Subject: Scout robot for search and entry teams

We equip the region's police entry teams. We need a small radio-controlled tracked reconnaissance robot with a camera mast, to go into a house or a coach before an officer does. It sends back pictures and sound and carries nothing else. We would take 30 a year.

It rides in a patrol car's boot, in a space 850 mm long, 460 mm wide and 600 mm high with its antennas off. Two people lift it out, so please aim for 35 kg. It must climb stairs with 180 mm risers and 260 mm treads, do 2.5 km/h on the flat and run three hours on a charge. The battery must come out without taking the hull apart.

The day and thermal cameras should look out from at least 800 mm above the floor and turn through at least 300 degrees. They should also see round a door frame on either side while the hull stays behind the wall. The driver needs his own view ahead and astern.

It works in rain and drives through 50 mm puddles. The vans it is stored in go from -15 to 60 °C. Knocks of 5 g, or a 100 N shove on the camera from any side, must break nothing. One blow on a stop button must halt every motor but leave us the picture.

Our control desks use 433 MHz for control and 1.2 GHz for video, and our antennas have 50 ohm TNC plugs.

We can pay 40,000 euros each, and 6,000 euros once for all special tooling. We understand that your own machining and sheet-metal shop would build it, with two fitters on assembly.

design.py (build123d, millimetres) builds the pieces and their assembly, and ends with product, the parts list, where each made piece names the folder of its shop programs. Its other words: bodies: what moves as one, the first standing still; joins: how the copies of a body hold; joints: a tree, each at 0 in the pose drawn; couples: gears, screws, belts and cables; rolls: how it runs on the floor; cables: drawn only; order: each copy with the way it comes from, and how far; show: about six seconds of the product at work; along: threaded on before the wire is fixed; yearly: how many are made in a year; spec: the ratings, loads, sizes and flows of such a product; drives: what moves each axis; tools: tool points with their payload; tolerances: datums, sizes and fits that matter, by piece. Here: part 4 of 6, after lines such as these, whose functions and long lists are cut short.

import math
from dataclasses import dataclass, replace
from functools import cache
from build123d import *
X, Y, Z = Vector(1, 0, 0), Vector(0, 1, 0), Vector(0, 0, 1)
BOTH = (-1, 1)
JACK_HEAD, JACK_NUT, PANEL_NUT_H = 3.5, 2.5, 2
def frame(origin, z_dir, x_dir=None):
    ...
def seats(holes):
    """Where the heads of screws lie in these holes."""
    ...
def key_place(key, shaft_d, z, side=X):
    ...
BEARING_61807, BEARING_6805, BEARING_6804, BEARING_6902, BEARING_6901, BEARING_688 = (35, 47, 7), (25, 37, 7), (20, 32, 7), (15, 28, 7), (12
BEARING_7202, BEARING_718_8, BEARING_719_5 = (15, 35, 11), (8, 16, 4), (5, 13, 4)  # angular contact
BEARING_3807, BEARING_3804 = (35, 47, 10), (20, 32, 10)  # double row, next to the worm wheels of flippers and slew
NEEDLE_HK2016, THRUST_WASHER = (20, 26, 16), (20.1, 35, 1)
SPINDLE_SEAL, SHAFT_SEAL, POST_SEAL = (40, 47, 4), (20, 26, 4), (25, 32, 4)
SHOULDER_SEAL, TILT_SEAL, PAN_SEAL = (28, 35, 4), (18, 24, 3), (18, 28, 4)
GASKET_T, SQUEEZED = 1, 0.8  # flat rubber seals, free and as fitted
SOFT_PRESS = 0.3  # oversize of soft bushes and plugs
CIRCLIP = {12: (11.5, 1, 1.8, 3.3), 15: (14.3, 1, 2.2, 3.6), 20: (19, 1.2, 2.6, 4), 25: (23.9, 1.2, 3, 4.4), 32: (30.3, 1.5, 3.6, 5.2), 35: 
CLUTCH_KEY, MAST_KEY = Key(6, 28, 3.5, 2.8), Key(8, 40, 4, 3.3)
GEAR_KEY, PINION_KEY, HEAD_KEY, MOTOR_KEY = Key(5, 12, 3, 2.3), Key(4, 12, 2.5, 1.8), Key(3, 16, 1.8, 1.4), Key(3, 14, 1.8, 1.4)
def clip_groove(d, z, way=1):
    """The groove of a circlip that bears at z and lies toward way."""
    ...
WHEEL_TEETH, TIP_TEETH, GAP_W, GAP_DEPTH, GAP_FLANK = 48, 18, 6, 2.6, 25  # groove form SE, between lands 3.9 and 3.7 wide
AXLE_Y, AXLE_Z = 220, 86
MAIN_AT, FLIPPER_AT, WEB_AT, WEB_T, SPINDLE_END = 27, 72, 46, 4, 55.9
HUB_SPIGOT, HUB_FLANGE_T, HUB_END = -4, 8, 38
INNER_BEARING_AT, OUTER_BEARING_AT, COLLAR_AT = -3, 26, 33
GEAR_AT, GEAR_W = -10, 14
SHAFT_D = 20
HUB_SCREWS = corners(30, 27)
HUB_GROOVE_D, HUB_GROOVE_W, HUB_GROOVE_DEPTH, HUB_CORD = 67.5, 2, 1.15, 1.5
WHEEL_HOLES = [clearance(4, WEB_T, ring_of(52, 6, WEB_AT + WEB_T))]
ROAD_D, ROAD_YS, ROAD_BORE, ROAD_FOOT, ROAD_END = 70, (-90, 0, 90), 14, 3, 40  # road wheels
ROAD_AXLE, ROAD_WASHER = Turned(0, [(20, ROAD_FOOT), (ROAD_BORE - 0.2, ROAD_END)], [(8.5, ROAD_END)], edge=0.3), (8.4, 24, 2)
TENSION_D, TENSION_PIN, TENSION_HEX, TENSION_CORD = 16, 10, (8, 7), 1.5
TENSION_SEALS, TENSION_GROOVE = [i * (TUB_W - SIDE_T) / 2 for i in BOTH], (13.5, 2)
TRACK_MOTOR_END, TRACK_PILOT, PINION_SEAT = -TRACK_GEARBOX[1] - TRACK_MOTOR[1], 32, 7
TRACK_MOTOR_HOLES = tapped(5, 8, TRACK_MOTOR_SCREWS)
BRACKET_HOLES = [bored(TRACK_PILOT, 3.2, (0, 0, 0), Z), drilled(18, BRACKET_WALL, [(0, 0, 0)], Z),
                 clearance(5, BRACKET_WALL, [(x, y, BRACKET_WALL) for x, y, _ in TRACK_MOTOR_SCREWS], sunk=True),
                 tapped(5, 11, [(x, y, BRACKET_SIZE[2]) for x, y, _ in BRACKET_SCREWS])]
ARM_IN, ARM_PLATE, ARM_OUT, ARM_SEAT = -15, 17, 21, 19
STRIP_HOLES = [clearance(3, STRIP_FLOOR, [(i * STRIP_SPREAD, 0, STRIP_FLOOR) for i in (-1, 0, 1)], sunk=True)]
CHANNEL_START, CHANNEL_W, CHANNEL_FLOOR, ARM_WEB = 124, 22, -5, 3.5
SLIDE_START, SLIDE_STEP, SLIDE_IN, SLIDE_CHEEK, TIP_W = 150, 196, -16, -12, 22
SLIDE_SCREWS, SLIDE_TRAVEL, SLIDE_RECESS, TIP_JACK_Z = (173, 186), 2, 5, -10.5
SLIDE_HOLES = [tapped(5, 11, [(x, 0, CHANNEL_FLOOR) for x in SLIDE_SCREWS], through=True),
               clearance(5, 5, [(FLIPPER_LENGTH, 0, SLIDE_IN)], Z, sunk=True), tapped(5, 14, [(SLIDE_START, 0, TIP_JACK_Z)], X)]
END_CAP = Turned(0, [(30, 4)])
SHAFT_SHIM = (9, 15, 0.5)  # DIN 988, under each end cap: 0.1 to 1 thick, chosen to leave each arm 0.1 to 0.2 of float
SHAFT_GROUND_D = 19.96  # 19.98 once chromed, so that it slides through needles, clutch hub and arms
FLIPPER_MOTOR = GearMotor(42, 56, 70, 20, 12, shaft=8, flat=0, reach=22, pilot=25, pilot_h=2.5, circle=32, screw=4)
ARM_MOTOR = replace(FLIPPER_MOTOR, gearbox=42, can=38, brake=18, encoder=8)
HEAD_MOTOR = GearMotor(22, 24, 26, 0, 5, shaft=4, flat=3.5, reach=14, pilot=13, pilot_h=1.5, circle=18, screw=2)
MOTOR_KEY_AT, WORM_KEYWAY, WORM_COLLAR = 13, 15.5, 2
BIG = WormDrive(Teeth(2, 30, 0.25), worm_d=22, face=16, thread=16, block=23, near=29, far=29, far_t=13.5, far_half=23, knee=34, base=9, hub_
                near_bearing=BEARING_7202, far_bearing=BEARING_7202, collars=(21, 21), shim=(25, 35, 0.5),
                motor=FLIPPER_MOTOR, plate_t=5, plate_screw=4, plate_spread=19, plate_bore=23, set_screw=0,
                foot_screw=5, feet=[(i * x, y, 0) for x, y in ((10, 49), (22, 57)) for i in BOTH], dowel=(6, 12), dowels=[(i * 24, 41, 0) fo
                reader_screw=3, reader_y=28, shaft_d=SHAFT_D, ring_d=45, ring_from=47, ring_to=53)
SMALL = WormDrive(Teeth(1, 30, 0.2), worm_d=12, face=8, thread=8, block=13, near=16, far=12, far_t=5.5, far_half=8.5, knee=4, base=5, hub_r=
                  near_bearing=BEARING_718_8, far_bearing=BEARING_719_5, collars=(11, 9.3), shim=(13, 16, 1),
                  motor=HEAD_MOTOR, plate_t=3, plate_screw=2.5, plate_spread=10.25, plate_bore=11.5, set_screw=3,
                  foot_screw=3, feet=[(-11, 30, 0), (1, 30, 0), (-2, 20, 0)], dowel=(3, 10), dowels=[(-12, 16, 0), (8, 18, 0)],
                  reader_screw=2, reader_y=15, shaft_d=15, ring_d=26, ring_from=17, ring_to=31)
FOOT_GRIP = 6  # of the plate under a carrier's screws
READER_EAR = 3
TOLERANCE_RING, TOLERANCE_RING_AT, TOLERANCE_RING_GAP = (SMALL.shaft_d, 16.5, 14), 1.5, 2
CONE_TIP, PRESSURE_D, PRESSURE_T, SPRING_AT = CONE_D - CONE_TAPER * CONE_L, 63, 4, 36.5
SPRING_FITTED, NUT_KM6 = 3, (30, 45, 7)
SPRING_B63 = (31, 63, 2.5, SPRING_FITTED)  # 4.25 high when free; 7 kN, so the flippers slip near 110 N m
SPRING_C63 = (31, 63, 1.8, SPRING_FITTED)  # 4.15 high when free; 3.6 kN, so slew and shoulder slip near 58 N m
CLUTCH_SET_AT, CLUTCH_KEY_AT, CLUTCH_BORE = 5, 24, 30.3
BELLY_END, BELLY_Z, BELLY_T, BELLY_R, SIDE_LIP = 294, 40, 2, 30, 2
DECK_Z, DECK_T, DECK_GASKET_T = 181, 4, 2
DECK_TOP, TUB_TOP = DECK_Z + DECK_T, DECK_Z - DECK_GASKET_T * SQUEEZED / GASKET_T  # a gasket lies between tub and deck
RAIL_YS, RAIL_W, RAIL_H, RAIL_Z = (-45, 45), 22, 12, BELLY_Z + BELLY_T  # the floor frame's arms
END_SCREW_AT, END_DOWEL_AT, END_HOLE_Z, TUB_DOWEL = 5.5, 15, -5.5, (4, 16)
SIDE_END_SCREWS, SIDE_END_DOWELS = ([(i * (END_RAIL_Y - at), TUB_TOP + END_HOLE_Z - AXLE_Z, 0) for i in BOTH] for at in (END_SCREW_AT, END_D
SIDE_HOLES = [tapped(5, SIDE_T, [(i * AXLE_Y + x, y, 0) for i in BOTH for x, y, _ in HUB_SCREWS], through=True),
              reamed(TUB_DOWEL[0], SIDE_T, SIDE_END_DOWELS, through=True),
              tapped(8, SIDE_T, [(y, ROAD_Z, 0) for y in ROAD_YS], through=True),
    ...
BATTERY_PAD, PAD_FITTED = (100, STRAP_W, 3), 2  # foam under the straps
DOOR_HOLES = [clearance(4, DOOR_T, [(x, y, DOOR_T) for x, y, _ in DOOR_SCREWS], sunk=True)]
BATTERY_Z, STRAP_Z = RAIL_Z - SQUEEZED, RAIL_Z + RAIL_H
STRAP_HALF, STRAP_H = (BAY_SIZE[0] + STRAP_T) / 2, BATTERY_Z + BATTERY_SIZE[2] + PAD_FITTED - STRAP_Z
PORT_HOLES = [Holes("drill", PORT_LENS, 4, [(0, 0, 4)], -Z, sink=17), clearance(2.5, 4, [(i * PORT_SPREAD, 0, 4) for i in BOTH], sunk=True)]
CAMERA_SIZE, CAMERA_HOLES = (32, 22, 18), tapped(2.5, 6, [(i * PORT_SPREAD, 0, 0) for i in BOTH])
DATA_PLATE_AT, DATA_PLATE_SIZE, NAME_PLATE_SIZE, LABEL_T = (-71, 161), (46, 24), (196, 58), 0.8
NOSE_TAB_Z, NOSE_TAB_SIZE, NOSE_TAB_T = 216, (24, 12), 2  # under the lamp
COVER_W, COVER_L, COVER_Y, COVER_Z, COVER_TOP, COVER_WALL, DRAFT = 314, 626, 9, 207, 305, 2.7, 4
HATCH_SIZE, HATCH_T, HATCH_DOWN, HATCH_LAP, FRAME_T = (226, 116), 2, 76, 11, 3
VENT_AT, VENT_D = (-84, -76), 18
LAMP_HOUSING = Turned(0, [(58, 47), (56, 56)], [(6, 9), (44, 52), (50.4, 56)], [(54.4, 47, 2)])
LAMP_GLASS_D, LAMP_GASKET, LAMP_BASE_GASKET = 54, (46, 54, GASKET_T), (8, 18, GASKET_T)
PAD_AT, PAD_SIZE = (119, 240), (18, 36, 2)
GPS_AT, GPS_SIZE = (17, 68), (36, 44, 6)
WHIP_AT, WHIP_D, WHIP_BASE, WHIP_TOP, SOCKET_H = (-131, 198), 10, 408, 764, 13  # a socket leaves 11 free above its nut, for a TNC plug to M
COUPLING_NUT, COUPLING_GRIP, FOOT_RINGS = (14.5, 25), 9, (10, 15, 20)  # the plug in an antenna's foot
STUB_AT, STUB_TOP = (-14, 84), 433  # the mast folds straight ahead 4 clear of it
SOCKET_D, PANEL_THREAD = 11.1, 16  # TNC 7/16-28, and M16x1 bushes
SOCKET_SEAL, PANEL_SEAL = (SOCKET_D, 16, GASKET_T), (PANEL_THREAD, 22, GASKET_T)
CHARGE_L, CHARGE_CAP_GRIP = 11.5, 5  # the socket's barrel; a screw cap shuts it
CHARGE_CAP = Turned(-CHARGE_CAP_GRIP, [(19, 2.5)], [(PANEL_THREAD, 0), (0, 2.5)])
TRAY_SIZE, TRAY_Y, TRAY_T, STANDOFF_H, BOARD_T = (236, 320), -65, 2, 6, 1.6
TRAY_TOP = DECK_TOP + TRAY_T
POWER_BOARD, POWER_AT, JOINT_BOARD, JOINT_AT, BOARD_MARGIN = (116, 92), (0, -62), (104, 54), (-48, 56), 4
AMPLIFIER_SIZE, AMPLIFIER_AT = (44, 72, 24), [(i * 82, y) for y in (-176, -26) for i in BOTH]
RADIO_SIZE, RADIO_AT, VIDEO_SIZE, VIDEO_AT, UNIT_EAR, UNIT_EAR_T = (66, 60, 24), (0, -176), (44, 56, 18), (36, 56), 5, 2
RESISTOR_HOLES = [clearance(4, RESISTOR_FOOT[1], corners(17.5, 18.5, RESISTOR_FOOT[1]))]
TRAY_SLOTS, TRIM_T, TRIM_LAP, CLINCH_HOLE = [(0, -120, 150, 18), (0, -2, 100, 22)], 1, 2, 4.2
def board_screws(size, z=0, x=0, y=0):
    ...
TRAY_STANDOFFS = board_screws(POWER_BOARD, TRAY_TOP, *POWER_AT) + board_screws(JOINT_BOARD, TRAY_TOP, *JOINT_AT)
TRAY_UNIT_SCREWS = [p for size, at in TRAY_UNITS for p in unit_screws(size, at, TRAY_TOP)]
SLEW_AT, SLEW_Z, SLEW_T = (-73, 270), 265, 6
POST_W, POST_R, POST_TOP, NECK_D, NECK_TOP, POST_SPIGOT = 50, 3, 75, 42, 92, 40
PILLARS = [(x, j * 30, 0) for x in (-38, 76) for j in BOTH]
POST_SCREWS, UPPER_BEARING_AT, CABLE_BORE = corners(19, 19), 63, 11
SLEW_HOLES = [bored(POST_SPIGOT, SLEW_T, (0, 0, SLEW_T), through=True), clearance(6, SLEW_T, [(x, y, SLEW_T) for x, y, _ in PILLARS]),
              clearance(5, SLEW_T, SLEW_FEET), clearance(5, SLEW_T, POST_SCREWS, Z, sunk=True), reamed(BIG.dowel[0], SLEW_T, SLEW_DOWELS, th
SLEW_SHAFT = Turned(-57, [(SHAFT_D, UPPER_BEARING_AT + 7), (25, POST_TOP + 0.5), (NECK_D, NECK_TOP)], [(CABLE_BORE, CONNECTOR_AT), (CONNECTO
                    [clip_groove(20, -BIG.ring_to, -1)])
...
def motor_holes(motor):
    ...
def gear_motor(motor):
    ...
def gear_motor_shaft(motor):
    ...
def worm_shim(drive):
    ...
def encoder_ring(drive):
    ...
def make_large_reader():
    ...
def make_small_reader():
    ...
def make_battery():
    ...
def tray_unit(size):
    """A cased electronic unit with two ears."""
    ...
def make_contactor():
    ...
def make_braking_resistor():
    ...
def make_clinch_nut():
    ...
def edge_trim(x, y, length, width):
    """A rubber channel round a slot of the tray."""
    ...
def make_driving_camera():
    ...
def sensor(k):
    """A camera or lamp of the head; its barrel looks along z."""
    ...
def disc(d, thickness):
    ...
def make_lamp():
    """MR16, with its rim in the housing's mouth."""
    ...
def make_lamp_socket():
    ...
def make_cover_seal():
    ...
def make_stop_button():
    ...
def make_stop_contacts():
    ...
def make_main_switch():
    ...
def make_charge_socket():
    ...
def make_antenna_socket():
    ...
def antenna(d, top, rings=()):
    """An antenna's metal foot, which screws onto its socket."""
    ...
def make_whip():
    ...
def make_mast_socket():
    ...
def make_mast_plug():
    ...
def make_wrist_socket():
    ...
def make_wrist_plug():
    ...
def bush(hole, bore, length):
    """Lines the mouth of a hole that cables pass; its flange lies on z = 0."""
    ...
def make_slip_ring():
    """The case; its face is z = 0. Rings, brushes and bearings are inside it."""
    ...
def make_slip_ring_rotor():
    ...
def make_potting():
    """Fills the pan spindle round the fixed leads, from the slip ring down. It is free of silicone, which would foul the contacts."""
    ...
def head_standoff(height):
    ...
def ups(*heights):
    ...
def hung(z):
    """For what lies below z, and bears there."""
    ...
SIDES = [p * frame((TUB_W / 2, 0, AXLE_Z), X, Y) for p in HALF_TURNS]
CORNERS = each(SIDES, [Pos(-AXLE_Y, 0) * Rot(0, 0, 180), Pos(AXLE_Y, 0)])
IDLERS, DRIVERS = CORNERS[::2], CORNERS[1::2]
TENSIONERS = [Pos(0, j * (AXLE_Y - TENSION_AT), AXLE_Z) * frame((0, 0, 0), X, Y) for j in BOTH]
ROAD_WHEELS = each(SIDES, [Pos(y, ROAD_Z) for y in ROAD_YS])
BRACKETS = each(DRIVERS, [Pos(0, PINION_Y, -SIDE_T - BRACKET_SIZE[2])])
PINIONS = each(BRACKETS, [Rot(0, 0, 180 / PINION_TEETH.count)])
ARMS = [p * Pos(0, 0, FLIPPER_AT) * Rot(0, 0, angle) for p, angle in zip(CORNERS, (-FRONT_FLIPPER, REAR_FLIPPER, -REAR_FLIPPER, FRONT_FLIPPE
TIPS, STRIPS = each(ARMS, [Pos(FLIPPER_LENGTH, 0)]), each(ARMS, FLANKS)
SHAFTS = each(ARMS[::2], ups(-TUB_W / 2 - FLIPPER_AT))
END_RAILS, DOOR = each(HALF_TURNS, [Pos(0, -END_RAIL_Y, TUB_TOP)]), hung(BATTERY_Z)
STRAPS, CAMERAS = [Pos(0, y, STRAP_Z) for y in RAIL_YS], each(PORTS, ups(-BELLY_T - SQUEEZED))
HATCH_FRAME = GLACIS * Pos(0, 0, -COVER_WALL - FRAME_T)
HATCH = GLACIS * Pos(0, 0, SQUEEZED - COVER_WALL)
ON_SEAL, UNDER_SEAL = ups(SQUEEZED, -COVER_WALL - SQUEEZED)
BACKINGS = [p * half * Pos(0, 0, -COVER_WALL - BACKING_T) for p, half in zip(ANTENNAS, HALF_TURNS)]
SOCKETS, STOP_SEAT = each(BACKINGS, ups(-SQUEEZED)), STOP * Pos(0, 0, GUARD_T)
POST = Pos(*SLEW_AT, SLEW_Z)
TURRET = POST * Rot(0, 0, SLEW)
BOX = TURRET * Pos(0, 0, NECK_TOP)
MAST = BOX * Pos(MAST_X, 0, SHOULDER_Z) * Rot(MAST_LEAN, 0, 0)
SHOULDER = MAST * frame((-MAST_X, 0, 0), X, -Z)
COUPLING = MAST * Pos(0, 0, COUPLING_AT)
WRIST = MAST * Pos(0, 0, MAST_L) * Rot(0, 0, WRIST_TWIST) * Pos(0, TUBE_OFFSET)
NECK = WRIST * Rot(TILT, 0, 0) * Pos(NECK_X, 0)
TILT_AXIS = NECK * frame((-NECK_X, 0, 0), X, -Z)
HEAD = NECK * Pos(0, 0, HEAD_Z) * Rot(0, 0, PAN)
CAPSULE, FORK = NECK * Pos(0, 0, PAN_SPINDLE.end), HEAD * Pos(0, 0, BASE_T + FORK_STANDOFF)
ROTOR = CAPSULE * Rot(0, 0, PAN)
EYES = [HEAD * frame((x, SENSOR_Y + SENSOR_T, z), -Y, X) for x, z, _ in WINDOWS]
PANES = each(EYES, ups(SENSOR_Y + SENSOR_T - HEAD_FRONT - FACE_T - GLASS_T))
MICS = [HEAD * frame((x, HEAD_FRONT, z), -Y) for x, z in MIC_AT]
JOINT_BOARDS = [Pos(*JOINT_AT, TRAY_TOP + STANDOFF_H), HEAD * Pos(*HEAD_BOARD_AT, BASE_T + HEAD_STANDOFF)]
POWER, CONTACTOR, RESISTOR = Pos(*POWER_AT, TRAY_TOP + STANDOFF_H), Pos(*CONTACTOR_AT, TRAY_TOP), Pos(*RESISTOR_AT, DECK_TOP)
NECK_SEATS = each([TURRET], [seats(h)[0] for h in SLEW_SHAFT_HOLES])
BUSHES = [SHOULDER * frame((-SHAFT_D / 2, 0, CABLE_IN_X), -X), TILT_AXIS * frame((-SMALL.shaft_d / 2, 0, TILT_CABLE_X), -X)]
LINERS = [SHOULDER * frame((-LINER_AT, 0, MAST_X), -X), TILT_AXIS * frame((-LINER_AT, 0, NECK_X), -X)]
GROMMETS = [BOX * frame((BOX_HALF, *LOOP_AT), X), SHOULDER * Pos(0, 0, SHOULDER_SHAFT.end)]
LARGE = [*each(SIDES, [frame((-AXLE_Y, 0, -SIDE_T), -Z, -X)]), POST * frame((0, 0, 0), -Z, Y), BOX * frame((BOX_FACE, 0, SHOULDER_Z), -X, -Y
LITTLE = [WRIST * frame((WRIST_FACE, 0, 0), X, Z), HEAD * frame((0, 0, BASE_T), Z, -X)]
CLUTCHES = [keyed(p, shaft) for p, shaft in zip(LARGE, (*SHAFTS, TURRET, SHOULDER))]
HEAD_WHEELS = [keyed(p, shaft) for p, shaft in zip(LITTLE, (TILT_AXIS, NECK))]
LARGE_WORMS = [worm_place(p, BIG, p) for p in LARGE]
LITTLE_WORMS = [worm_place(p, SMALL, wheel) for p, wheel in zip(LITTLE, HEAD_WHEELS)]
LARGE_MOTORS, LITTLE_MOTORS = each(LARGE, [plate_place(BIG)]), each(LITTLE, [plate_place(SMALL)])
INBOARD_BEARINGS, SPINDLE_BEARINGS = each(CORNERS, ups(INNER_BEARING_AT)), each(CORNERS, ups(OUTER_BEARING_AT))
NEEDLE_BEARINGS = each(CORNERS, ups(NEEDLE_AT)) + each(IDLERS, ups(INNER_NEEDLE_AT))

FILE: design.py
TIP_BEARINGS = each(TIPS, ups(-TIP_W / 2, TIP_W / 2 - BEARING_688[2]))
LARGE_WORM_BEARINGS = each(LARGE_WORMS, ups(BIG.near_at, BIG.far))
ARM_BEARINGS = each([POST], ups(UPPER_BEARING_AT)) + each([SHOULDER], ups(CAP_BEARING_X - BEARING_6804[2]))
HEAD_BEARINGS = [TILT_AXIS * Pos(0, 0, WRIST_FACE - BEARING_6902[2]), *each([NECK], ups(DRUM_Z + PAN_SEAL[2], PAN_FACE - BEARING_6902[2]))]
SHOULDER_BEARING, LID_BEARING = SHOULDER * Pos(0, 0, BOX_FACE), TILT_AXIS * Pos(0, 0, WRIST_SEAM - LID_SPIGOT)
NEAR_BEARINGS, FAR_BEARINGS = each(LITTLE_WORMS, ups(SMALL.near_at)), each(LITTLE_WORMS, ups(SMALL.far))

def foot_seats(drive):
    return [frame((x, y, -FOOT_GRIP), -Z) for x, y, _ in drive.feet]


def dowel_seats(drive):
    return [Pos(x, y, -drive.dowel[1] / 2) for x, y, _ in drive.dowels]


def reader_seats(drive):
    return [Pos(x, y, z + READER_EAR) for x, y, z in drive.reader_screws]


def set_seat(drive, length):
    return frame((drive.motor.flat - drive.motor.shaft / 2 + length, 0, drive.set_at), X)


if __name__ == "__main__":
    assembly = Compound(children=[
        # tub
        *[p * make_side_plate() for p in SIDES],  # Side plate
        Pos() * make_belly(),  # Belly-1
        Pos(0, 0, RAIL_Z) * make_floor_frame(),  # Floor frame-1
        *[p * make_end_rail() for p in END_RAILS],  # End rail
        *[p * disc(*TUB_DOWEL) for p in each(SIDES, [Pos(x, y, -TUB_DOWEL[1]) for x, y, _ in SIDE_END_DOWELS])],  # Tub dowel
        *[p * cap_screw(4, 16) for p in each(SIDES, seats(SIDE_HOLES[3]))],  # Rail screw
        hung(RAIL_Z) * make_door_gasket(),  # Door gasket-1
        DOOR * make_battery_door(),  # Battery door-1
        *[DOOR * p * sunk_screw(4, 10) for p in seats(DOOR_HOLES[0])],  # Door screw
        Pos(0, 0, BATTERY_Z) * make_battery(),  # Battery-1
        *[p * plate(BATTERY_PAD[:2], BATTERY_PAD[2], 1) for p in each(STRAPS, [hung(STRAP_H)])],  # Battery pad
        *[p * make_battery_strap() for p in STRAPS],  # Battery strap
        *[p * cap_screw(4, 8) for p in each(STRAPS, seats(STRAP_HOLES[0]))],  # Strap screw
        *[p * make_port_bezel() for p in PORTS],  # Port bezel
        *[p * make_port_gasket() for p in each(PORTS, [hung(-BELLY_T)])],  # Port gasket
        *[p * make_driving_camera() for p in CAMERAS],  # Driving camera
        *[p * sunk_screw(2.5, 10) for p in each(PORTS, seats(PORT_HOLES[1]))],  # Port screw
        frame((DATA_PLATE_AT[0], -BELLY_END, DATA_PLATE_AT[1]), -Y, X) * make_data_plate(),  # Data plate-1
        # hubs and wheels
        *[p * make_hub() for p in CORNERS],  # Hub
        *[p * o_ring(HUB_GROOVE_D - HUB_CORD, HUB_CORD) for p in each(CORNERS, ups(HUB_GROOVE_DEPTH - HUB_CORD / 2))],  # Hub O-ring
        *[p * ring(5.3, 10, 1) for p in each(CORNERS, [Pos(x, y, HUB_FLANGE_T) for x, y, _ in HUB_SCREWS])],  # Hub washer
        *[p * cap_screw(5, 16) for p in each(CORNERS, [Pos(x, y, HUB_FLANGE_T + 1) for x, y, _ in HUB_SCREWS])],  # Hub screw
        *[p * outer_ring(BEARING_3807) for p in INBOARD_BEARINGS],  # Inboard bearing
        *[p * inner_ring(BEARING_3807) for p in INBOARD_BEARINGS],  # Inboard bearing inner ring
        *[p * make_spindle_spacer() for p in CORNERS],  # Spindle spacer
        *[p * outer_ring(BEARING_61807) for p in SPINDLE_BEARINGS],  # Spindle bearing
        *[p * inner_ring(BEARING_61807) for p in SPINDLE_BEARINGS],  # Spindle bearing inner ring
        *[p * lip_seal(SPINDLE_SEAL) for p in each(CORNERS, ups(COLLAR_AT + 0.5))],  # Spindle seal
        *[p * make_idler_spindle() for p in IDLERS],  # Idler spindle
        *[p * make_drive_spindle() for p in DRIVERS],  # Drive spindle
        *[p * circlip(35) for p in each(CORNERS, [hung(INNER_BEARING_AT)])],  # Spindle circlip
        *[p * make_needle_cup() for p in NEEDLE_BEARINGS],  # Needle cup
        *[p * make_needles() for p in NEEDLE_BEARINGS],  # Needles
        *[p * lip_seal(SHAFT_SEAL) for p in each(CORNERS, ups(SPINDLE_END - SHAFT_SEAL[2] - 0.2))],  # Shaft seal
        *[p * make_wheel() for p in CORNERS],  # Wheel
        *[p * cap_screw(4, 10) for p in each(CORNERS, seats(WHEEL_HOLES[0]))],  # Wheel screw
        *[p * make_tension_shaft() for p in TENSIONERS],  # Tension shaft
        *[p * o_ring(TENSION_GROOVE[0], TENSION_CORD) for p in each(TENSIONERS, ups(*TENSION_SEALS))],  # Tension O-ring
        *[p * make_road_wheel() for p in ROAD_WHEELS],  # Road wheel
        *[p * make_road_axle() for p in ROAD_WHEELS],  # Road axle
        *[p * ring(*ROAD_WASHER) for p in each(ROAD_WHEELS, ups(ROAD_END))],  # Road axle washer
        *[p * cap_screw(8, 50) for p in each(ROAD_WHEELS, ups(ROAD_END + ROAD_WASHER[2]))],  # Road axle screw
        *[p * make_main_belt() for p in each(SIDES, [Pos(-AXLE_Y, 0, MAIN_AT)])],  # Main belt
        # track drives
        *[p * make_track_gear() for p in each(DRIVERS, ups(GEAR_AT - GEAR_W))],  # Track gear
        *[p * parallel_key(GEAR_KEY) for p in each(DRIVERS, [key_place(GEAR_KEY, 32, GEAR_AT - GEAR_W / 2)])],  # Gear key
        *[p * circlip(32) for p in each(DRIVERS, [hung(GEAR_AT - GEAR_W)])],  # Gear circlip
        *[p * make_motor_bracket() for p in BRACKETS],  # Motor bracket
        *[p * sunk_screw(5, 16) for p in each(SIDES, seats(SIDE_HOLES[4]))],  # Bracket screw
        *[p * make_track_motor() for p in BRACKETS],  # Track motor
        *[p * make_track_motor_shaft() for p in PINIONS],  # Track motor shaft
        *[p * sunk_screw(5, 12) for p in each(BRACKETS, seats(BRACKET_HOLES[2]))],  # Track motor screw
        *[p * make_pinion() for p in each(PINIONS, ups(PINION_SEAT))],  # Pinion
        *[p * parallel_key(PINION_KEY) for p in each(PINIONS, [key_place(PINION_KEY, 12, PINION_SEAT + GEAR_W / 2)])],  # Pinion key
        *[p * circlip(12) for p in each(PINIONS, ups(PINION_SEAT + GEAR_W))],  # Pinion circlip
        # flippers
        *[p * make_flipper_shaft() for p in SHAFTS],  # Flipper shaft
        *[p * ring(*THRUST_WASHER) for p in each(CORNERS, ups(SPINDLE_END + 0.1))],  # Thrust washer
        *[p * make_flipper_arm() for p in ARMS],  # Flipper arm
        *[p * make_slide_strip() for p in STRIPS],  # Slide strip
        *[p * sunk_screw(3, 8) for p in each(STRIPS, seats(STRIP_HOLES[0]))],  # Strip screw
        *[p * ring(*SHAFT_SHIM) for p in each(ARMS, [hung(ARM_SEAT)])],  # Shaft shim
        *[p * make_end_cap() for p in each(ARMS, ups(ARM_SEAT))],  # End cap
        *[p * sunk_screw(6, 16) for p in each(ARMS, ups(ARM_SEAT + END_CAP.end))],  # End cap screw
        *[p * make_tip_slide() for p in ARMS],  # Tip slide
        *[p * cap_screw(5, 30) for p in each(ARMS, [Pos(x, 0, ARM_OUT - SLIDE_RECESS) for x in SLIDE_SCREWS])],  # Slide screw
        *[p * jack_screw(35) for p in each(ARMS, [frame((CHANNEL_START + JACK_HEAD, 0, TIP_JACK_Z), -X, Y)])],  # Tip jack screw
        *[p * nut(5, 8, JACK_NUT) for p in each(ARMS, [frame((SLIDE_START, 0, TIP_JACK_Z), -X, Y)])],  # Tip jack nut
        *[p * make_tip_axle() for p in TIPS],  # Tip axle
        *[p * sunk_screw(5, 12) for p in each(ARMS, seats(SLIDE_HOLES[1]))],  # Tip inner screw
        *[p * button_screw(5, 12) for p in each(TIPS, ups(ARM_OUT))],  # Tip outer screw
        *[p * make_tip_pulley() for p in each(TIPS, [Rot(0, 0, 180 / TIP_TEETH)])],  # Tip pulley
        *[p * outer_ring(BEARING_688) for p in TIP_BEARINGS],  # Tip bearing
        *[p * inner_ring(BEARING_688) for p in TIP_BEARINGS],  # Tip bearing inner ring
        *[p * make_tip_spacer() for p in TIPS],  # Tip spacer
        *[p * make_flipper_belt() for p in ARMS],  # Flipper belt
        # large worm drives and their clutches
        *[p * make_clutch_hub() for p in CLUTCHES],  # Clutch hub
        *[p * parallel_key(CLUTCH_KEY) for p in each(CLUTCHES, [key_place(CLUTCH_KEY, SHAFT_D, CLUTCH_KEY_AT)])],  # Clutch key
        *[p * set_screw(4, 5) for p in each(CLUTCHES[:2], [frame((-SHAFT_GROUND_D / 2 - 5, 0, CLUTCH_SET_AT), -X)])],  # Clutch set screw
        *[p * make_large_worm_wheel() for p in LARGE],  # Large worm wheel
        *[p * make_pressure_ring() for p in each(CLUTCHES, [hung(SPRING_AT)])],  # Pressure ring
        *[p * disc_spring(SPRING_B63) for p in each(CLUTCHES[:2], ups(SPRING_AT))],  # Disc spring
        *[p * disc_spring(SPRING_C63) for p in each(CLUTCHES[2:], ups(SPRING_AT))],  # Light disc spring
        *[p * make_lock_nut() for p in each(CLUTCHES, ups(SPRING_AT + SPRING_FITTED))],  # Lock nut
        *[p * encoder_ring(BIG) for p in each(CLUTCHES, ups(BIG.ring_from))],  # Large encoder ring
        *[p * make_large_carrier() for p in LARGE],  # Large carrier
        *[p * disc(*BIG.dowel) for p in each(LARGE, dowel_seats(BIG))],  # Large carrier dowel
        *[p * cap_screw(5, 14) for p in each(LARGE, foot_seats(BIG))],  # Large carrier screw
        *[p * outer_ring(BEARING_7202) for p in LARGE_WORM_BEARINGS],  # Large worm bearing
        *[p * inner_ring(BEARING_7202) for p in LARGE_WORM_BEARINGS],  # Large worm bearing inner ring
        *[p * make_large_worm() for p in LARGE_WORMS],  # Large worm
        *[p * parallel_key(MOTOR_KEY) for p in each(LARGE_WORMS, [key_place(MOTOR_KEY, BIG.motor.shaft, BIG.flange - BIG.plate_t + MOTOR_KEY_AT)])],  # Motor key
        *[p * worm_shim(BIG) for p in each(LARGE_MOTORS, ups(BIG.plate_t))],  # Large worm shim
        *[p * make_large_motor_plate() for p in LARGE_MOTORS],  # Large motor plate
        *[p * button_screw(4, 12) for p in each(LARGE_MOTORS, seats(BIG.plate_holes[2]))],  # Large plate screw
        *[p * sunk_screw(4, 10) for p in each(LARGE_MOTORS, seats(BIG.plate_holes[3]))],  # Large motor screw
        *[p * gear_motor(FLIPPER_MOTOR) for p in LARGE_MOTORS[:2]],  # Flipper motor
        *[p * gear_motor_shaft(FLIPPER_MOTOR) for p in each(LARGE_WORMS[:2], ups(BIG.flange - BIG.plate_t))],  # Flipper motor shaft
        *[p * gear_motor(ARM_MOTOR) for p in LARGE_MOTORS[2:]],  # Mast motor
        *[p * gear_motor_shaft(ARM_MOTOR) for p in each(LARGE_WORMS[2:], ups(BIG.flange - BIG.plate_t))],  # Mast motor shaft
        *[p * make_large_reader() for p in LARGE],  # Large encoder reader
        *[p * cap_screw(3, 8) for p in each(LARGE, reader_seats(BIG))],  # Large reader screw
        # deck and electronics
        hung(DECK_Z) * make_deck_gasket(),  # Deck gasket-1
        Pos() * make_deck(),  # Deck-1
        *[Pos(0, COVER_Y) * p * make_rim_half() for p in HALF_TURNS],  # Rim half
        *[p * make_cover_boss() for p in each(COVER_SEATS, ups(-COVER_WALL))],  # Cover boss
        *[p * sunk_screw(4, 12) for p in seats(DECK_HOLES[0])],  # Deck screw
        Pos() * make_tray(),  # Tray-1
        *[p * cap_screw(4, 6) for p in seats(TRAY_FIXINGS)],  # Tray screw
        *[Pos(x, y, DECK_TOP) * ring(3, CLINCH_HOLE, TRAY_T + STANDOFF_H) for x, y, _ in TRAY_STANDOFFS],  # Tray standoff
        *[Pos(x, y) * hung(DECK_TOP) * make_clinch_nut() for x, y, _ in TRAY_UNIT_SCREWS],  # Tray nut
        Pos() * edge_trim(*TRAY_SLOTS[0]),  # Long edge trim-1
        Pos() * edge_trim(*TRAY_SLOTS[1]),  # Short edge trim-1
        POWER * make_power_board(),  # Power board-1
        *[p * make_joint_board() for p in JOINT_BOARDS],  # Joint board
        *[POWER * Pos(p) * cap_screw(3, 6) for p in board_screws(POWER_BOARD, BOARD_T)],  # Power board screw
        *[p * cap_screw(3, 6) for p in each(JOINT_BOARDS, [Pos(p) for p in board_screws(JOINT_BOARD, BOARD_T)])],  # Joint board screw
        *[Pos(*at, TRAY_TOP) * tray_unit(AMPLIFIER_SIZE) for at in AMPLIFIER_AT],  # Amplifier
        Pos(*RADIO_AT, TRAY_TOP) * tray_unit(RADIO_SIZE),  # Radio controller-1
        Pos(*VIDEO_AT, TRAY_TOP) * tray_unit(VIDEO_SIZE),  # Video transmitter-1
        CONTACTOR * make_contactor(),  # Contactor-1
        *[Pos(x, y, z + UNIT_EAR_T) * cap_screw(3, 6) for x, y, z in TRAY_UNIT_SCREWS],  # Unit screw
        RESISTOR * make_braking_resistor(),  # Braking resistor-1
        *[RESISTOR * p * cap_screw(4, 8) for p in seats(RESISTOR_HOLES[0])],  # Resistor screw
        # cover
        Pos() * make_cover(),  # Cover-1
        Pos() * make_cover_seal(),  # Cover seal-1
        *[p * button_screw(4, 10) for p in COVER_SEATS],  # Cover screw
        Pos(*SLEW_AT) * hung(COVER_TOP - COVER_WALL) * make_post_gasket(),  # Post gasket-1
        HATCH_FRAME * make_hatch_frame(),  # Hatch frame-1
        GLACIS * Pos(0, 0, -COVER_WALL) * make_hatch_gasket(),  # Hatch gasket-1
        HATCH * make_hatch(),  # Hatch-1
        *[HATCH * p * button_screw(3, 6) for p in seats(HATCH_HOLES[0])],  # Hatch screw
        HATCH * Pos(0, 0, HATCH_T) * make_name_plate(),  # Name plate-1
        on_wall(0, COVER_Y - COVER_L / 2, NOSE_TAB_Z, -Y) * make_nose_tab(),  # Nose tab-1
        VENT * disc(VENT_D, 0.6),  # Vent patch-1
        LAMP * ring(*LAMP_BASE_GASKET),  # Lamp base gasket-1
        LAMP * make_lamp_housing(),  # Lamp housing-1
        *[p * cap_screw(4, 10) for p in LAMP_SEATS],  # Lamp screw
        LAMP * make_lamp(),  # Lamp-1
        LAMP * make_lamp_socket(),  # Lamp socket-1
        LAMP * Pos(0, 0, LAMP_HOUSING.end) * ring(*LAMP_GASKET),  # Lamp gasket-1
        LAMP * Pos(0, 0, LAMP_HOUSING.end + SQUEEZED) * disc(LAMP_GLASS_D, GLASS_T),  # Lamp glass-1
        LAMP * make_lamp_bezel(),  # Lamp bezel-1
        *[p * make_payload_shoe() for p in SHOES],  # Payload shoe
        *[p * cap_screw(3, 8) for p in SHOE_SEATS],  # Shoe screw
        *[Pos(i * PAD_AT[0], PAD_AT[1], COVER_TOP) * make_deck_pad() for i in BOTH],  # Deck pad
        GPS * plate(GPS_SIZE[:2], GPS_SIZE[2], 4),  # Satellite antenna-1
        *[p * make_antenna_backing() for p in BACKINGS],  # Antenna backing
        *[p * make_antenna_socket() for p in SOCKETS],  # Antenna socket
        *[p * hung(0) * ring(*SOCKET_SEAL) for p in BACKINGS],  # Antenna seal
        *[p * nut(SOCKET_D, 13, PANEL_NUT_H) for p in each(ANTENNAS, [Rot(0, 0, 30)])],  # Antenna nut
        ANTENNAS[0] * antenna(WHIP_D + 2, WHIP_BASE, FOOT_RINGS),  # Whip foot-1
        ANTENNAS[0] * make_whip(),  # Whip-1
        ANTENNAS[1] * antenna(WHIP_D, STUB_TOP),  # Video antenna-1
        *[p * ring(*PANEL_SEAL) for p in (STOP_SEAT, SWITCH, CHARGE * hung(-COVER_WALL))],  # Panel seal
        STOP * make_stop_guard(),  # Stop guard-1
        STOP_SEAT * ON_SEAL * make_stop_button(),  # Stop button-1
        STOP * hung(-COVER_WALL) * ring(PANEL_THREAD, 20, 4),  # Stop button nut-1
        STOP_SEAT * ON_SEAL * make_stop_contacts(),  # Stop contacts-1
        SWITCH * ON_SEAL * make_main_switch(),  # Main switch-1
        SWITCH * hung(-COVER_WALL) * nut(PANEL_THREAD, 19, PANEL_NUT_H),  # Switch nut-1
        CHARGE * UNDER_SEAL * make_charge_socket(),  # Charge socket-1
        CHARGE * nut(PANEL_THREAD, 18, PANEL_NUT_H),  # Charge socket nut-1
        CHARGE * UNDER_SEAL * Pos(0, 0, CHARGE_L) * turned(CHARGE_CAP),  # Charge cap-1
        # slew
        *[POST * Pos(p) * make_pillar() for p in PILLARS],  # Pillar
        *[p * sunk_screw(5, 16) for p in seats(DECK_HOLES[1])],  # Pillar lower screw
        *[POST * p * cap_screw(6, 16) for p in seats(SLEW_HOLES[1])],  # Pillar upper screw
        POST * make_slew_plate(),  # Slew plate-1
        POST * make_post(),  # Post-1
        *[POST * p * sunk_screw(5, 16) for p in seats(SLEW_HOLES[3])],  # Post screw
        POST * outer_ring(BEARING_3804),  # Slew bearing-1
        POST * inner_ring(BEARING_3804),  # Slew bearing inner ring-1
        *[p * outer_ring(BEARING_6804) for p in ARM_BEARINGS],  # Mast bearing
        *[p * inner_ring(BEARING_6804) for p in ARM_BEARINGS],  # Mast bearing inner ring
        POST * Pos(0, 0, POST_TOP - POST_SEAL[2] - 0.5) * lip_seal(POST_SEAL),  # Post seal-1
        TURRET * make_slew_shaft(),  # Slew shaft-1
        *[p * circlip(20) for p in each(CLUTCHES[2:], ups(BIG.ring_to))],  # Mast circlip
        # shoulder and mast
        BOX * make_shoulder_housing(),  # Shoulder housing-1
        *[p * sunk_screw(4, 12) for p in NECK_SEATS],  # Neck screw
        TURRET * make_mast_socket(),  # Mast socket-1
        BOX * make_mast_plug(),  # Mast plug-1
        BOX * make_shoulder_cap(),  # Shoulder cap-1
        *[BOX * frame((BOX_SEAM - 5, y, z), X) * disc(3, 10) for y, z in CAP_DOWELS],  # Cap dowel

        *[BOX * p * cap_screw(3, 40) for p in seats(CAP_HOLES[2])],  # Cap screw
        BOX * Pos(BREATHER_AT) * turned(BREATHER),  # Breather-1
        BOX * make_shoulder_back(),  # Shoulder back-1
        BOX * frame(CAN_AT, Y) * make_motor_can(),  # Motor can-1
        *[BOX * p * cap_screw(3, 10) for p in seats(BACK_HOLES[0])],  # Back screw
        SHOULDER_BEARING * outer_ring(BEARING_6805),  # Shoulder bearing-1
        SHOULDER_BEARING * inner_ring(BEARING_6805),  # Shoulder bearing inner ring-1
        SHOULDER * Pos(0, 0, BOX_HALF - SHOULDER_SEAL[2] + 0.4) * lip_seal(SHOULDER_SEAL),  # Shoulder seal-1
        SHOULDER * make_shoulder_shaft(),  # Shoulder shaft-1
        SHOULDER * key_place(*SHOULDER_KEYS[1]) * parallel_key(MAST_KEY),  # Mast key-1
        MAST * make_mast_hub(),  # Mast hub-1
        *[MAST * p * cap_screw(5, 20) for p in seats(PINCH_HOLES[0])],  # Pinch screw
        SHOULDER * Pos(0, 0, MAST_HUB_OUT) * circlip(MAST_BORE),  # Mast hub circlip-1
        MAST * make_mast_tube(),  # Mast tube-1
        *[MAST * p * set_screw(5, 8) for h in MAST_HUB_HOLES[3:] for p in seats(h)],  # Mast pin
        COUPLING * Pos(0, 0, -COUPLING_L) * ring(*COUPLING_SLEEVE),  # Socket sleeve-1
        COUPLING * make_wrist_socket(),  # Wrist socket-1
        COUPLING * make_wrist_plug(),  # Wrist plug-1
        # wrist and neck
        WRIST * make_wrist_foot(),  # Wrist foot-1
        WRIST * Pos(0, -TUBE_OFFSET, COLLAR_GROOVE[1] + COLLAR_GROOVE[2] / 2) * o_ring(COLLAR_GROOVE[0] - 2 * COLLAR_CORD, COLLAR_CORD),  # Collar O-ring-1
        WRIST * seats(FOOT_HOLES[3])[0] * cap_screw(4, 16),  # Clamp screw-1
        WRIST * seats(FOOT_HOLES[5])[0] * set_screw(4, 4),  # Collar set screw-1
        WRIST * make_wrist_body(),  # Wrist body-1
        *[WRIST * p * cap_screw(3, 12) for p in seats(WRIST_HOLES[4])],  # Foot screw
        WRIST * make_wrist_lid(),  # Wrist lid-1
        *[WRIST * p * sunk_screw(3, 12) for p in seats(LID_HOLES[1])],  # Lid screw
        LID_BEARING * outer_ring(BEARING_6901),  # Lid bearing-1
        LID_BEARING * inner_ring(BEARING_6901),  # Lid bearing inner ring-1
        *[p * outer_ring(BEARING_6902) for p in HEAD_BEARINGS],  # Head bearing
        *[p * inner_ring(BEARING_6902) for p in HEAD_BEARINGS],  # Head bearing inner ring
        TILT_AXIS * hung(WRIST_LEFT + TILT_SEAL[2] + 0.2) * lip_seal(TILT_SEAL),  # Tilt seal-1
        TILT_AXIS * make_tilt_shaft(),  # Tilt shaft-1
        TILT_AXIS * key_place(HEAD_KEY, SMALL.shaft_d, TILT_KEY_AT) * parallel_key(HEAD_KEY),  # Head key-1
        *[p * circlip(15) for p in [*each(HEAD_WHEELS, ups(SMALL.ring_to)), TILT_AXIS * hung(NECK_X - BLOCK_W / 2)]],  # Head circlip
        NECK * make_neck_block(),  # Neck block-1
        NECK * make_pan_spindle(),  # Pan spindle-1
        *[NECK * frame((0, j * (PAN_FLAT[0] + 10), PAN_SET_AT), j * Y) * set_screw(4, 10) for j in BOTH],  # Pan set screw
        NECK * hung(DRUM_Z + PAN_SEAL[2] - 0.4) * lip_seal(PAN_SEAL),  # Pan seal-1
        TILT_AXIS * Pos(0, 0, TILT_SHAFT.start) * disc(HEAD_BORE + SOFT_PRESS, 6),  # Shaft plug-1
        # where cables turn against metal, or leave it
        TURRET * hung(SLEW_SHAFT.start) * bush(*WIDE_BUSH),  # Slew cable bush-1
        *[p * bush(*NARROW_BUSH) for p in BUSHES],  # Cable bush
        LINERS[0] * ring(*LINER, LINER_LENGTHS[0]),  # Long cable liner-1
        LINERS[1] * ring(*LINER, LINER_LENGTHS[1]),  # Cable liner-1
        *[p * bush(*GROMMET) for p in GROMMETS],  # Loop grommet
        NECK * Pos(0, 0, CAPSULE_AT) * make_potting(),  # Potting-1
        CAPSULE * make_slip_ring(),  # Slip ring-1
        ROTOR * make_slip_ring_rotor(),  # Slip ring rotor-1
        *[HEAD * Pos(p) * head_standoff(FORK_STANDOFF) for p in FORK_STANDOFFS],  # Fork standoff
        FORK * make_rotor_fork(),  # Rotor fork-1
        *[FORK * p * cap_screw(3, 6) for p in seats(FORK_HOLES[0])],  # Fork screw
        # small worm drives
        *[p * make_small_worm_wheel() for p in HEAD_WHEELS],  # Small worm wheel
        *[p * make_tolerance_ring() for p in each(HEAD_WHEELS, ups(TOLERANCE_RING_AT))],  # Tolerance ring
        *[p * encoder_ring(SMALL) for p in each(HEAD_WHEELS, ups(SMALL.ring_from))],  # Small encoder ring
        *[p * make_small_carrier() for p in LITTLE],  # Small carrier
        *[p * disc(*SMALL.dowel) for p in each(LITTLE, dowel_seats(SMALL))],  # Small carrier dowel
        *[p * cap_screw(3, 10) for p in each(LITTLE, foot_seats(SMALL))],  # Small carrier screw
        *[p * outer_ring(BEARING_718_8) for p in NEAR_BEARINGS],  # Near bearing
        *[p * inner_ring(BEARING_718_8) for p in NEAR_BEARINGS],  # Near bearing inner ring
        *[p * outer_ring(BEARING_719_5) for p in FAR_BEARINGS],  # Far bearing
        *[p * inner_ring(BEARING_719_5) for p in FAR_BEARINGS],  # Far bearing inner ring
        *[p * make_small_worm() for p in LITTLE_WORMS],  # Small worm
        *[p * set_screw(3, 3) for p in each(LITTLE_WORMS, [set_seat(SMALL, 3)])],  # Small worm set screw
        *[p * worm_shim(SMALL) for p in each(LITTLE_MOTORS, ups(SMALL.plate_t))],  # Small worm shim
        *[p * make_small_motor_plate() for p in LITTLE_MOTORS],  # Small motor plate
        *[p * cap_screw(2.5, 8) for p in each(LITTLE_MOTORS, seats(SMALL.plate_holes[2]))],  # Small plate screw
        *[p * sunk_screw(2, 6) for p in each(LITTLE_MOTORS, seats(SMALL.plate_holes[3]))],  # Small motor screw
        LITTLE_MOTORS[0] * gear_motor(HEAD_MOTOR),  # Tilt motor-1
        LITTLE_WORMS[0] * Pos(0, 0, SMALL.flange - SMALL.plate_t) * gear_motor_shaft(HEAD_MOTOR),  # Tilt motor shaft-1
        LITTLE_MOTORS[1] * gear_motor(HEAD_MOTOR),  # Pan motor-1
        LITTLE_WORMS[1] * Pos(0, 0, SMALL.flange - SMALL.plate_t) * gear_motor_shaft(HEAD_MOTOR),  # Pan motor shaft-1
        *[p * make_small_reader() for p in LITTLE],  # Small encoder reader
        *[p * cap_screw(2, 6) for p in each(LITTLE, reader_seats(SMALL))],  # Small reader screw
        # head
        HEAD * make_drum(),  # Drum-1
        HEAD * seats(DRUM_HOLES[1])[0] * cap_screw(3, 6),  # Purge screw-1
        HEAD * make_head_base(),  # Head base-1
        *[HEAD * p * sunk_screw(3, 10) for p in seats(BASE_HOLES[2])],  # Drum screw
        HEAD * make_sensor_bracket(),  # Sensor bracket-1
        *[HEAD * p * cap_screw(3, 6) for p in seats(SENSOR_HOLES[1])],  # Sensor bracket screw
        EYES[0] * sensor(0),  # Zoom camera-1
        EYES[1] * sensor(1),  # Spot lamp-1
        EYES[2] * sensor(2),  # Thermal camera-1
        *[HEAD * p * cap_screw(3, 6) for p in seats(SENSOR_HOLES[0])],  # Sensor screw
        *[HEAD * Pos(p) * head_standoff(HEAD_STANDOFF) for p in HEAD_STANDOFFS],  # Head standoff
        HEAD * Pos(*SACHET_AT, BASE_T) * plate(SACHET_SIZE[:2], SACHET_SIZE[2], 3),  # Desiccant-1
        HEAD * make_hood(),  # Hood-1
        *[HEAD * p * sunk_screw(3, 12) for p in seats(BASE_HOLES[4])],  # Hood screw
        PANES[0] * disc(WINDOWS[0][2] + 2 * GLASS_LAP, GLASS_T),  # Camera window-1
        PANES[1] * disc(WINDOWS[1][2] + 2 * GLASS_LAP, GLASS_T),  # Lamp window-1
        PANES[2] * disc(WINDOWS[2][2] + 2 * GLASS_LAP, GLASS_T),  # Thermal window-1
        *[p * make_microphone_cap() for p in MICS],  # Microphone cap
        *[p * disc(*MICROPHONE) for p in each(MICS, [hung(MIC_CAP.inner[0][1])])],  # Microphone
    ])


# ---------------------------------------------------------------- the product: pieces
BRIGHT, BLACK, GREY, DARK = "aluminium", "#2b2d2f paint", "#85888b paint", "#5c5f62 paint"
AL, AL_SHEET, AL_HARD, ALLOY, STAINLESS = "aluminium 6061-T6", "aluminium 5052-H32", "aluminium 7075-T6", "alloy steel 42CrMo4", "stainless steel 303"
MADE = {
    (AL, DARK): ["Side plate"],
    (AL_SHEET, DARK): ["Belly", "Battery door"],
    (AL_SHEET, GREY): ["Deck", "Rim half", "Hatch", "Nose tab", "Stop guard"],
    (AL_SHEET, BRIGHT): ["Battery strap", "Tray", "Hatch frame", "Name plate", "Data plate", "Sensor bracket", "Rotor fork"],
    (AL, GREY): ["Cover boss", "Shoulder housing", "Shoulder cap", "Shoulder back", "Motor can", "Wrist body", "Wrist lid", "Head base", "Hood"],
    (AL, "#303234 anodised"): ["Hub", "Wheel", "Tip pulley"],
    (AL, BLACK): ["Flipper arm", "Payload shoe", "Post", "Mast tube", "Microphone cap"],
    (AL, BRIGHT): ["Floor frame", "End rail", "Port bezel", "Antenna backing", "Motor bracket", "End cap", "Tip slide", "Large carrier", "Large motor plate", "Small carrier", "Small motor plate",
                   "Lamp housing", "Lamp bezel", "Pillar", "Slew plate", "Mast hub", "Wrist foot", "Neck block", "Drum", "Spindle spacer", "Tip spacer"],
    (AL_HARD, BRIGHT): ["Slew shaft"],
    (AL_HARD, "#55534c anodised"): ["Idler spindle", "Drive spindle", "Road axle", "Tension shaft"],
    (ALLOY, "steel"): ["Track gear", "Pinion", "Large worm", "Small worm", "Clutch hub", "Pressure ring"],
    (ALLOY, "nickel"): ["Shoulder shaft"],
    (STAINLESS, "stainless steel"): ["Tip axle", "Tilt shaft", "Pan spindle"],
    ("hardened shaft steel", "chrome"): ["Flipper shaft"],
    ("acetal (POM)", "black plastic"): ["Road wheel"],
    ("HDPE", "black plastic"): ["Slide strip"],
    ("ABS", GREY): ["Cover"],
    ("rubber EPDM", "black rubber"): ["Hatch gasket", "Deck gasket", "Door gasket", "Port gasket", "Post gasket", "Deck pad"],
    ("FR4", "green"): ["Power board", "Joint board"],
}
STANDARD = {
    "ISO4762 M2x6": ["Small reader screw"], "ISO4762 M2.5x8": ["Small plate screw"],
    "ISO4762 M3x6": ["Power board screw", "Joint board screw", "Unit screw", "Sensor bracket screw", "Sensor screw", "Purge screw", "Fork screw"],
    "ISO4762 M3x8": ["Large reader screw", "Shoe screw"], "ISO4762 M3x10": ["Small carrier screw", "Back screw"], "ISO4762 M3x12": ["Foot screw"], "ISO4762 M3x40": ["Cap screw"],
    "ISO4762 M4x6": ["Tray screw"], "ISO4762 M4x8": ["Strap screw", "Resistor screw"], "ISO4762 M4x10": ["Wheel screw", "Lamp screw"], "ISO4762 M4x16": ["Rail screw", "Clamp screw"],
    "ISO4762 M5x14": ["Large carrier screw"], "ISO4762 M5x16": ["Hub screw"], "ISO4762 M5x20": ["Pinch screw"], "ISO4762 M5x30": ["Slide screw"],
    "ISO4762 M6x16": ["Pillar upper screw"], "ISO4762 M8x50": ["Road axle screw"],
    "ISO10642 M2x6": ["Small motor screw"], "ISO10642 M2.5x10": ["Port screw"], "ISO10642 M3x8": ["Strip screw"], "ISO10642 M3x10": ["Drum screw"], "ISO10642 M3x12": ["Lid screw", "Hood screw"],
    "ISO10642 M4x10": ["Large motor screw", "Door screw"], "ISO10642 M4x12": ["Deck screw", "Neck screw"],
    "ISO10642 M5x12": ["Track motor screw", "Tip inner screw"], "ISO10642 M5x16": ["Bracket screw", "Post screw", "Pillar lower screw"], "ISO10642 M6x16": ["End cap screw"],
    "ISO7380 M3x6": ["Hatch screw"], "ISO7380 M4x10": ["Cover screw"], "ISO7380 M4x12": ["Large plate screw"], "ISO7380 M5x12": ["Tip outer screw"],
    "ISO4026 M3x3": ["Small worm set screw"], "ISO4026 M4x4": ["Collar set screw"], "ISO4026 M4x5": ["Clutch set screw"], "ISO4026 M4x10": ["Pan set screw"], "ISO4026 M5x8": ["Mast pin"],
    "ISO4017 M5x35": ["Tip jack screw"], "ISO4035 M5": ["Tip jack nut"], "ISO7089 M5": ["Hub washer"],
    "ISO2338 3x10": ["Cap dowel", "Small carrier dowel"], "ISO2338 4x16": ["Tub dowel"], "ISO2338 6x12": ["Large carrier dowel"],
    "ORING 66x1.5": ["Hub O-ring"], "ORING 39.5x1": ["Collar O-ring"], "ORING 13.5x1.5": ["Tension O-ring"], "STANDOFF M3x8": ["Tray standoff"], "CLINCH M3": ["Tray nut"],
    **{f"BEARING {size}": [name + ring for name in names for ring in ("", " inner ring")] for size, names in {
        688: ["Tip bearing"], 6804: ["Mast bearing"], 6805: ["Shoulder bearing"], 6901: ["Lid bearing"], 6902: ["Head bearing"]}.items()},
}


def thread(male, d, pitch, z0, z1):
    return {"male": male, "d": d, "pitch": pitch, "from": [0, 0, z0], "to": [0, 0, z1]}


def threads(holes):
    return [{"male": False, "d": holes.d, "pitch": holes.pitch, "from": list(p), "to": list(Vector(p) + holes.along * holes.depth)} for p in holes.points]


def bought(name, material, finish, grams=None, **more):
    return {"bought": name, "material": material, "finish": finish, **({"grams": grams} if grams else {}), **more}


def seal(size, kind="G"):
    return bought("rotary shaft seal {} x {} x {}, type {}, nbr".format(*size, kind), "rubber NBR", "black rubber")


def flat_seal(size):
    return bought("flat seal {} x {} x {}, silicone".format(*size), "silicone", "black rubber")


def clip(d, kind="DIN 471"):
    groove, width = clip_groove(d, 0)[::2]
    return bought(f"shaft circlip {kind} {d} x {CIRCLIP[d][1]}, groove {groove} x {width}", "spring steel", "blackened spring steel", flexible=True)


def shim(size, kind="DIN 988"):
    return bought("shim ring {} x {} x {}, steel, {}".format(*size, kind), "steel", "steel")


def key(size):
    return bought(f"parallel key DIN6885 A {size.width} x {size.height} x {size.length}, steel C45", "steel C45", "steel")


def hexagon_standoff(height):
    return bought(f"hexagon standoff M3 x {height}, with a {BASE_T} mm stud, brass", "brass", "brass", threads=[thread(True, 3, 0.5, 0, -BASE_T), thread(False, 3, 0.5, height, height - 6)])


def angular(name, code, size, grams):
    unit = "angular contact ball bearing {}, {} x {} x {}".format(code, *size)
    return {name + ring: bought(unit, "bearing steel 100Cr6", "steel", part) for ring, part in zip(("", " inner ring"), grams)}


TNC_PITCH = 0.907
TRACK_UNIT = "planetary gear motor 52 mm, flat brushless motor 60 mm, 24 V 150 W, 19:1, 183 rpm, 6.3 N m, spring-applied brake, encoder"
FLIPPER_UNIT = "planetary gear motor 42 mm, long, brushless 24 V 80 W, 75 rpm, 6.5 N m, spring-applied brake, encoder"
MAST_UNIT = "planetary gear motor 42 mm, short, 24 V 35 W, 100 rpm, 2 N m, spring-applied brake, encoder"
TILT_UNIT, PAN_UNIT = (f"planetary gear motor 22 mm, 24 V 12 W, {output}, encoder" for output in ("200 rpm, 0.4 N m", "300 rpm, 0.27 N m"))
NEEDLE_UNIT, STOP_UNIT = "needle roller bearing HK2016 with cage", "mushroom stop button 16 mm, latching, 2 NC, IP65"
SWITCH_UNIT, CHARGE_UNIT = "latching push switch 16 mm, 24 V 3 A, IP67", "round charging socket 16 mm, 4 pins, 5 A, IP67"
SOCKET_UNIT, WHIP_UNIT, BIG_BEARING = "TNC bulkhead socket, 50 ohm, long barrel with flat, with nut", "whip antenna 433 MHz on a spring foot, TNC", "ball bearing 61807-2RS, 35 x 47 x 7"
CAPSULE_UNIT = f"capsule slip ring {CAPSULE_D} x {CAPSULE_L}, 24 ways, 1.5 A each, gold on gold, with flying leads"
ANTENNA_THREAD = [thread(False, SOCKET_D, TNC_PITCH, SOCKET_H - COUPLING_GRIP, SOCKET_H)]
BOUGHT = {
    "Battery": bought("LiFePO4 battery pack 25.6 V 9 Ah, 40 A, 70 A for 10 s, with protection board, thermistor, XT60 socket and pull tab", "ABS", "black plastic", 1900),
    "Driving camera": bought("colour board camera 12 V 1 W, sealed lens", "aluminium", "black plastic", 30, threads=threads(CAMERA_HOLES)),
    "Spindle bearing": bought(BIG_BEARING, "bearing steel 100Cr6", "steel", 18), "Spindle bearing inner ring": bought(BIG_BEARING, "bearing steel 100Cr6", "steel", 11),
    **angular("Inboard bearing", "3807-2RS C3, double row", BEARING_3807, (25, 16)), **angular("Slew bearing", "3804-2RS C3, double row", BEARING_3804, (15, 9)),
    "Needle cup": bought(NEEDLE_UNIT, "case-hardened sheet steel", "bright steel", 10.45), "Needles": bought(NEEDLE_UNIT, "bearing steel 100Cr6", "bright steel", 8.55),
    "Spindle seal": seal(SPINDLE_SEAL), "Shaft seal": seal(SHAFT_SEAL), "Post seal": seal(POST_SEAL), "Shoulder seal": seal(SHOULDER_SEAL), "Tilt seal": seal(TILT_SEAL), "Pan seal": seal(PAN_SEAL, "VC"),
    "Spindle circlip": clip(35, "with low lugs, AV"), "Gear circlip": clip(32), "Mast hub circlip": clip(MAST_BORE), "Mast circlip": clip(20), "Head circlip": clip(15), "Pinion circlip": clip(12),
    "Gear key": key(GEAR_KEY), "Pinion key": key(PINION_KEY), "Clutch key": key(CLUTCH_KEY), "Mast key": key(MAST_KEY), "Head key": key(HEAD_KEY),
    "Motor key": key(MOTOR_KEY),
    "Road axle washer": bought("large or penny washer ISO7093 M8, 24 x 2, zinc steel", "mild steel", "zinc steel", 6.23),
    "Main belt": bought("timing belt T10, 1360 x 50, polyurethane on steel cords, with welded cleats and notched guide rib, in matched pairs", "TPU", "#e4e2dc rubber", flexible=True),
    "Flipper belt": bought("timing belt T10, 800 x 32, polyurethane on steel cords, nylon-faced teeth, with welded cleats and notched guide rib", "TPU", "#e4e2dc rubber", flexible=True),
    **angular("Large worm bearing", "7202 B", BEARING_7202, (30, 15)), **angular("Near bearing", "718/8 AC", BEARING_718_8, (2.5, 1.3)), **angular("Far bearing", "719/5 AC", BEARING_719_5, (1.6, 0.8)),
    # A throated wheel takes a hob of its worm's own size, so these come from a gear maker's stock, with the bore finished
    "Large worm wheel": bought("throated worm wheel, module 2, 30 teeth, for a 22 worm, CuAl10Ni, coned bore for a torque limiter", "bronze", "bronze"),
    "Small worm wheel": bought("throated worm wheel, module 1, 30 teeth, for a 12 worm, CuAl10Ni, with hub", "bronze", "bronze"),
    "Tolerance ring": bought("tolerance ring AN 15 x 14, waved spring strip, slips at 9 N m greased", "stainless spring steel 301", "stainless steel", 1.2, flexible=True),
    "Shaft shim": shim(SHAFT_SHIM), "Large worm shim": shim(BIG.shim), "Small worm shim": shim(SMALL.shim, "ground"),
    "Thrust washer": bought("thrust washer 20 x 35 x 1, PTFE", "PTFE", "white plastic"),
    "Disc spring": bought("disc spring DIN 2093 B, 63 x 31 x 2.5, 7190 N", "spring steel", "blackened steel"),
    "Light disc spring": bought("disc spring DIN 2093 C, 63 x 31 x 1.8, 4240 N", "spring steel", "blackened steel"),
    "Lock nut": bought("lock nut KM6, M30 x 1.5, self-locking", "steel", "steel", threads=[thread(False, 30, 1.5, 0, NUT_KM6[2])]),
    "Track motor": bought(TRACK_UNIT, "steel", "blackened steel", 1200, threads=threads(TRACK_MOTOR_HOLES)), "Track motor shaft": bought(TRACK_UNIT, "steel", "steel", 40),
    "Flipper motor": bought(FLIPPER_UNIT, "steel", "zinc steel", 880, threads=threads(motor_holes(FLIPPER_MOTOR))), "Flipper motor shaft": bought(FLIPPER_UNIT, "steel", "steel", 11.8),
    "Mast motor": bought(MAST_UNIT, "steel", "zinc steel", 520, threads=threads(motor_holes(ARM_MOTOR))), "Mast motor shaft": bought(MAST_UNIT, "steel", "steel", 11.8),
    "Tilt motor": bought(TILT_UNIT, "steel", "zinc steel", 88, threads=threads(motor_holes(HEAD_MOTOR))), "Tilt motor shaft": bought(TILT_UNIT, "steel", "steel", 2),
    "Pan motor": bought(PAN_UNIT, "steel", "zinc steel", 88, threads=threads(motor_holes(HEAD_MOTOR))), "Pan motor shaft": bought(PAN_UNIT, "steel", "steel", 2),
    "Large encoder ring": bought("magnetic encoder ring 45, bore 20, absolute", "steel", "blackened steel", 40),
    "Small encoder ring": bought("magnetic encoder ring 26, bore 15, absolute", "steel", "blackened steel", 22),
    "Large encoder reader": bought("magnetic encoder reader for ring 45, 3.3 V, SSI", "PA6", "black plastic", 8),
    "Small encoder reader": bought("magnetic encoder reader for ring 26, 3.3 V, SSI", "PA6", "black plastic", 3),
    "Amplifier": bought("servo amplifier 24 V, 10 A, 20 A peak, CAN, brake output, safe torque off input", "aluminium", BLACK, 120),
    "Radio controller": bought("radio control receiver 433 MHz, 12 V 3 W, CAN master, lamp output, voltage input, satellite receiver", "aluminium", BRIGHT, 130),
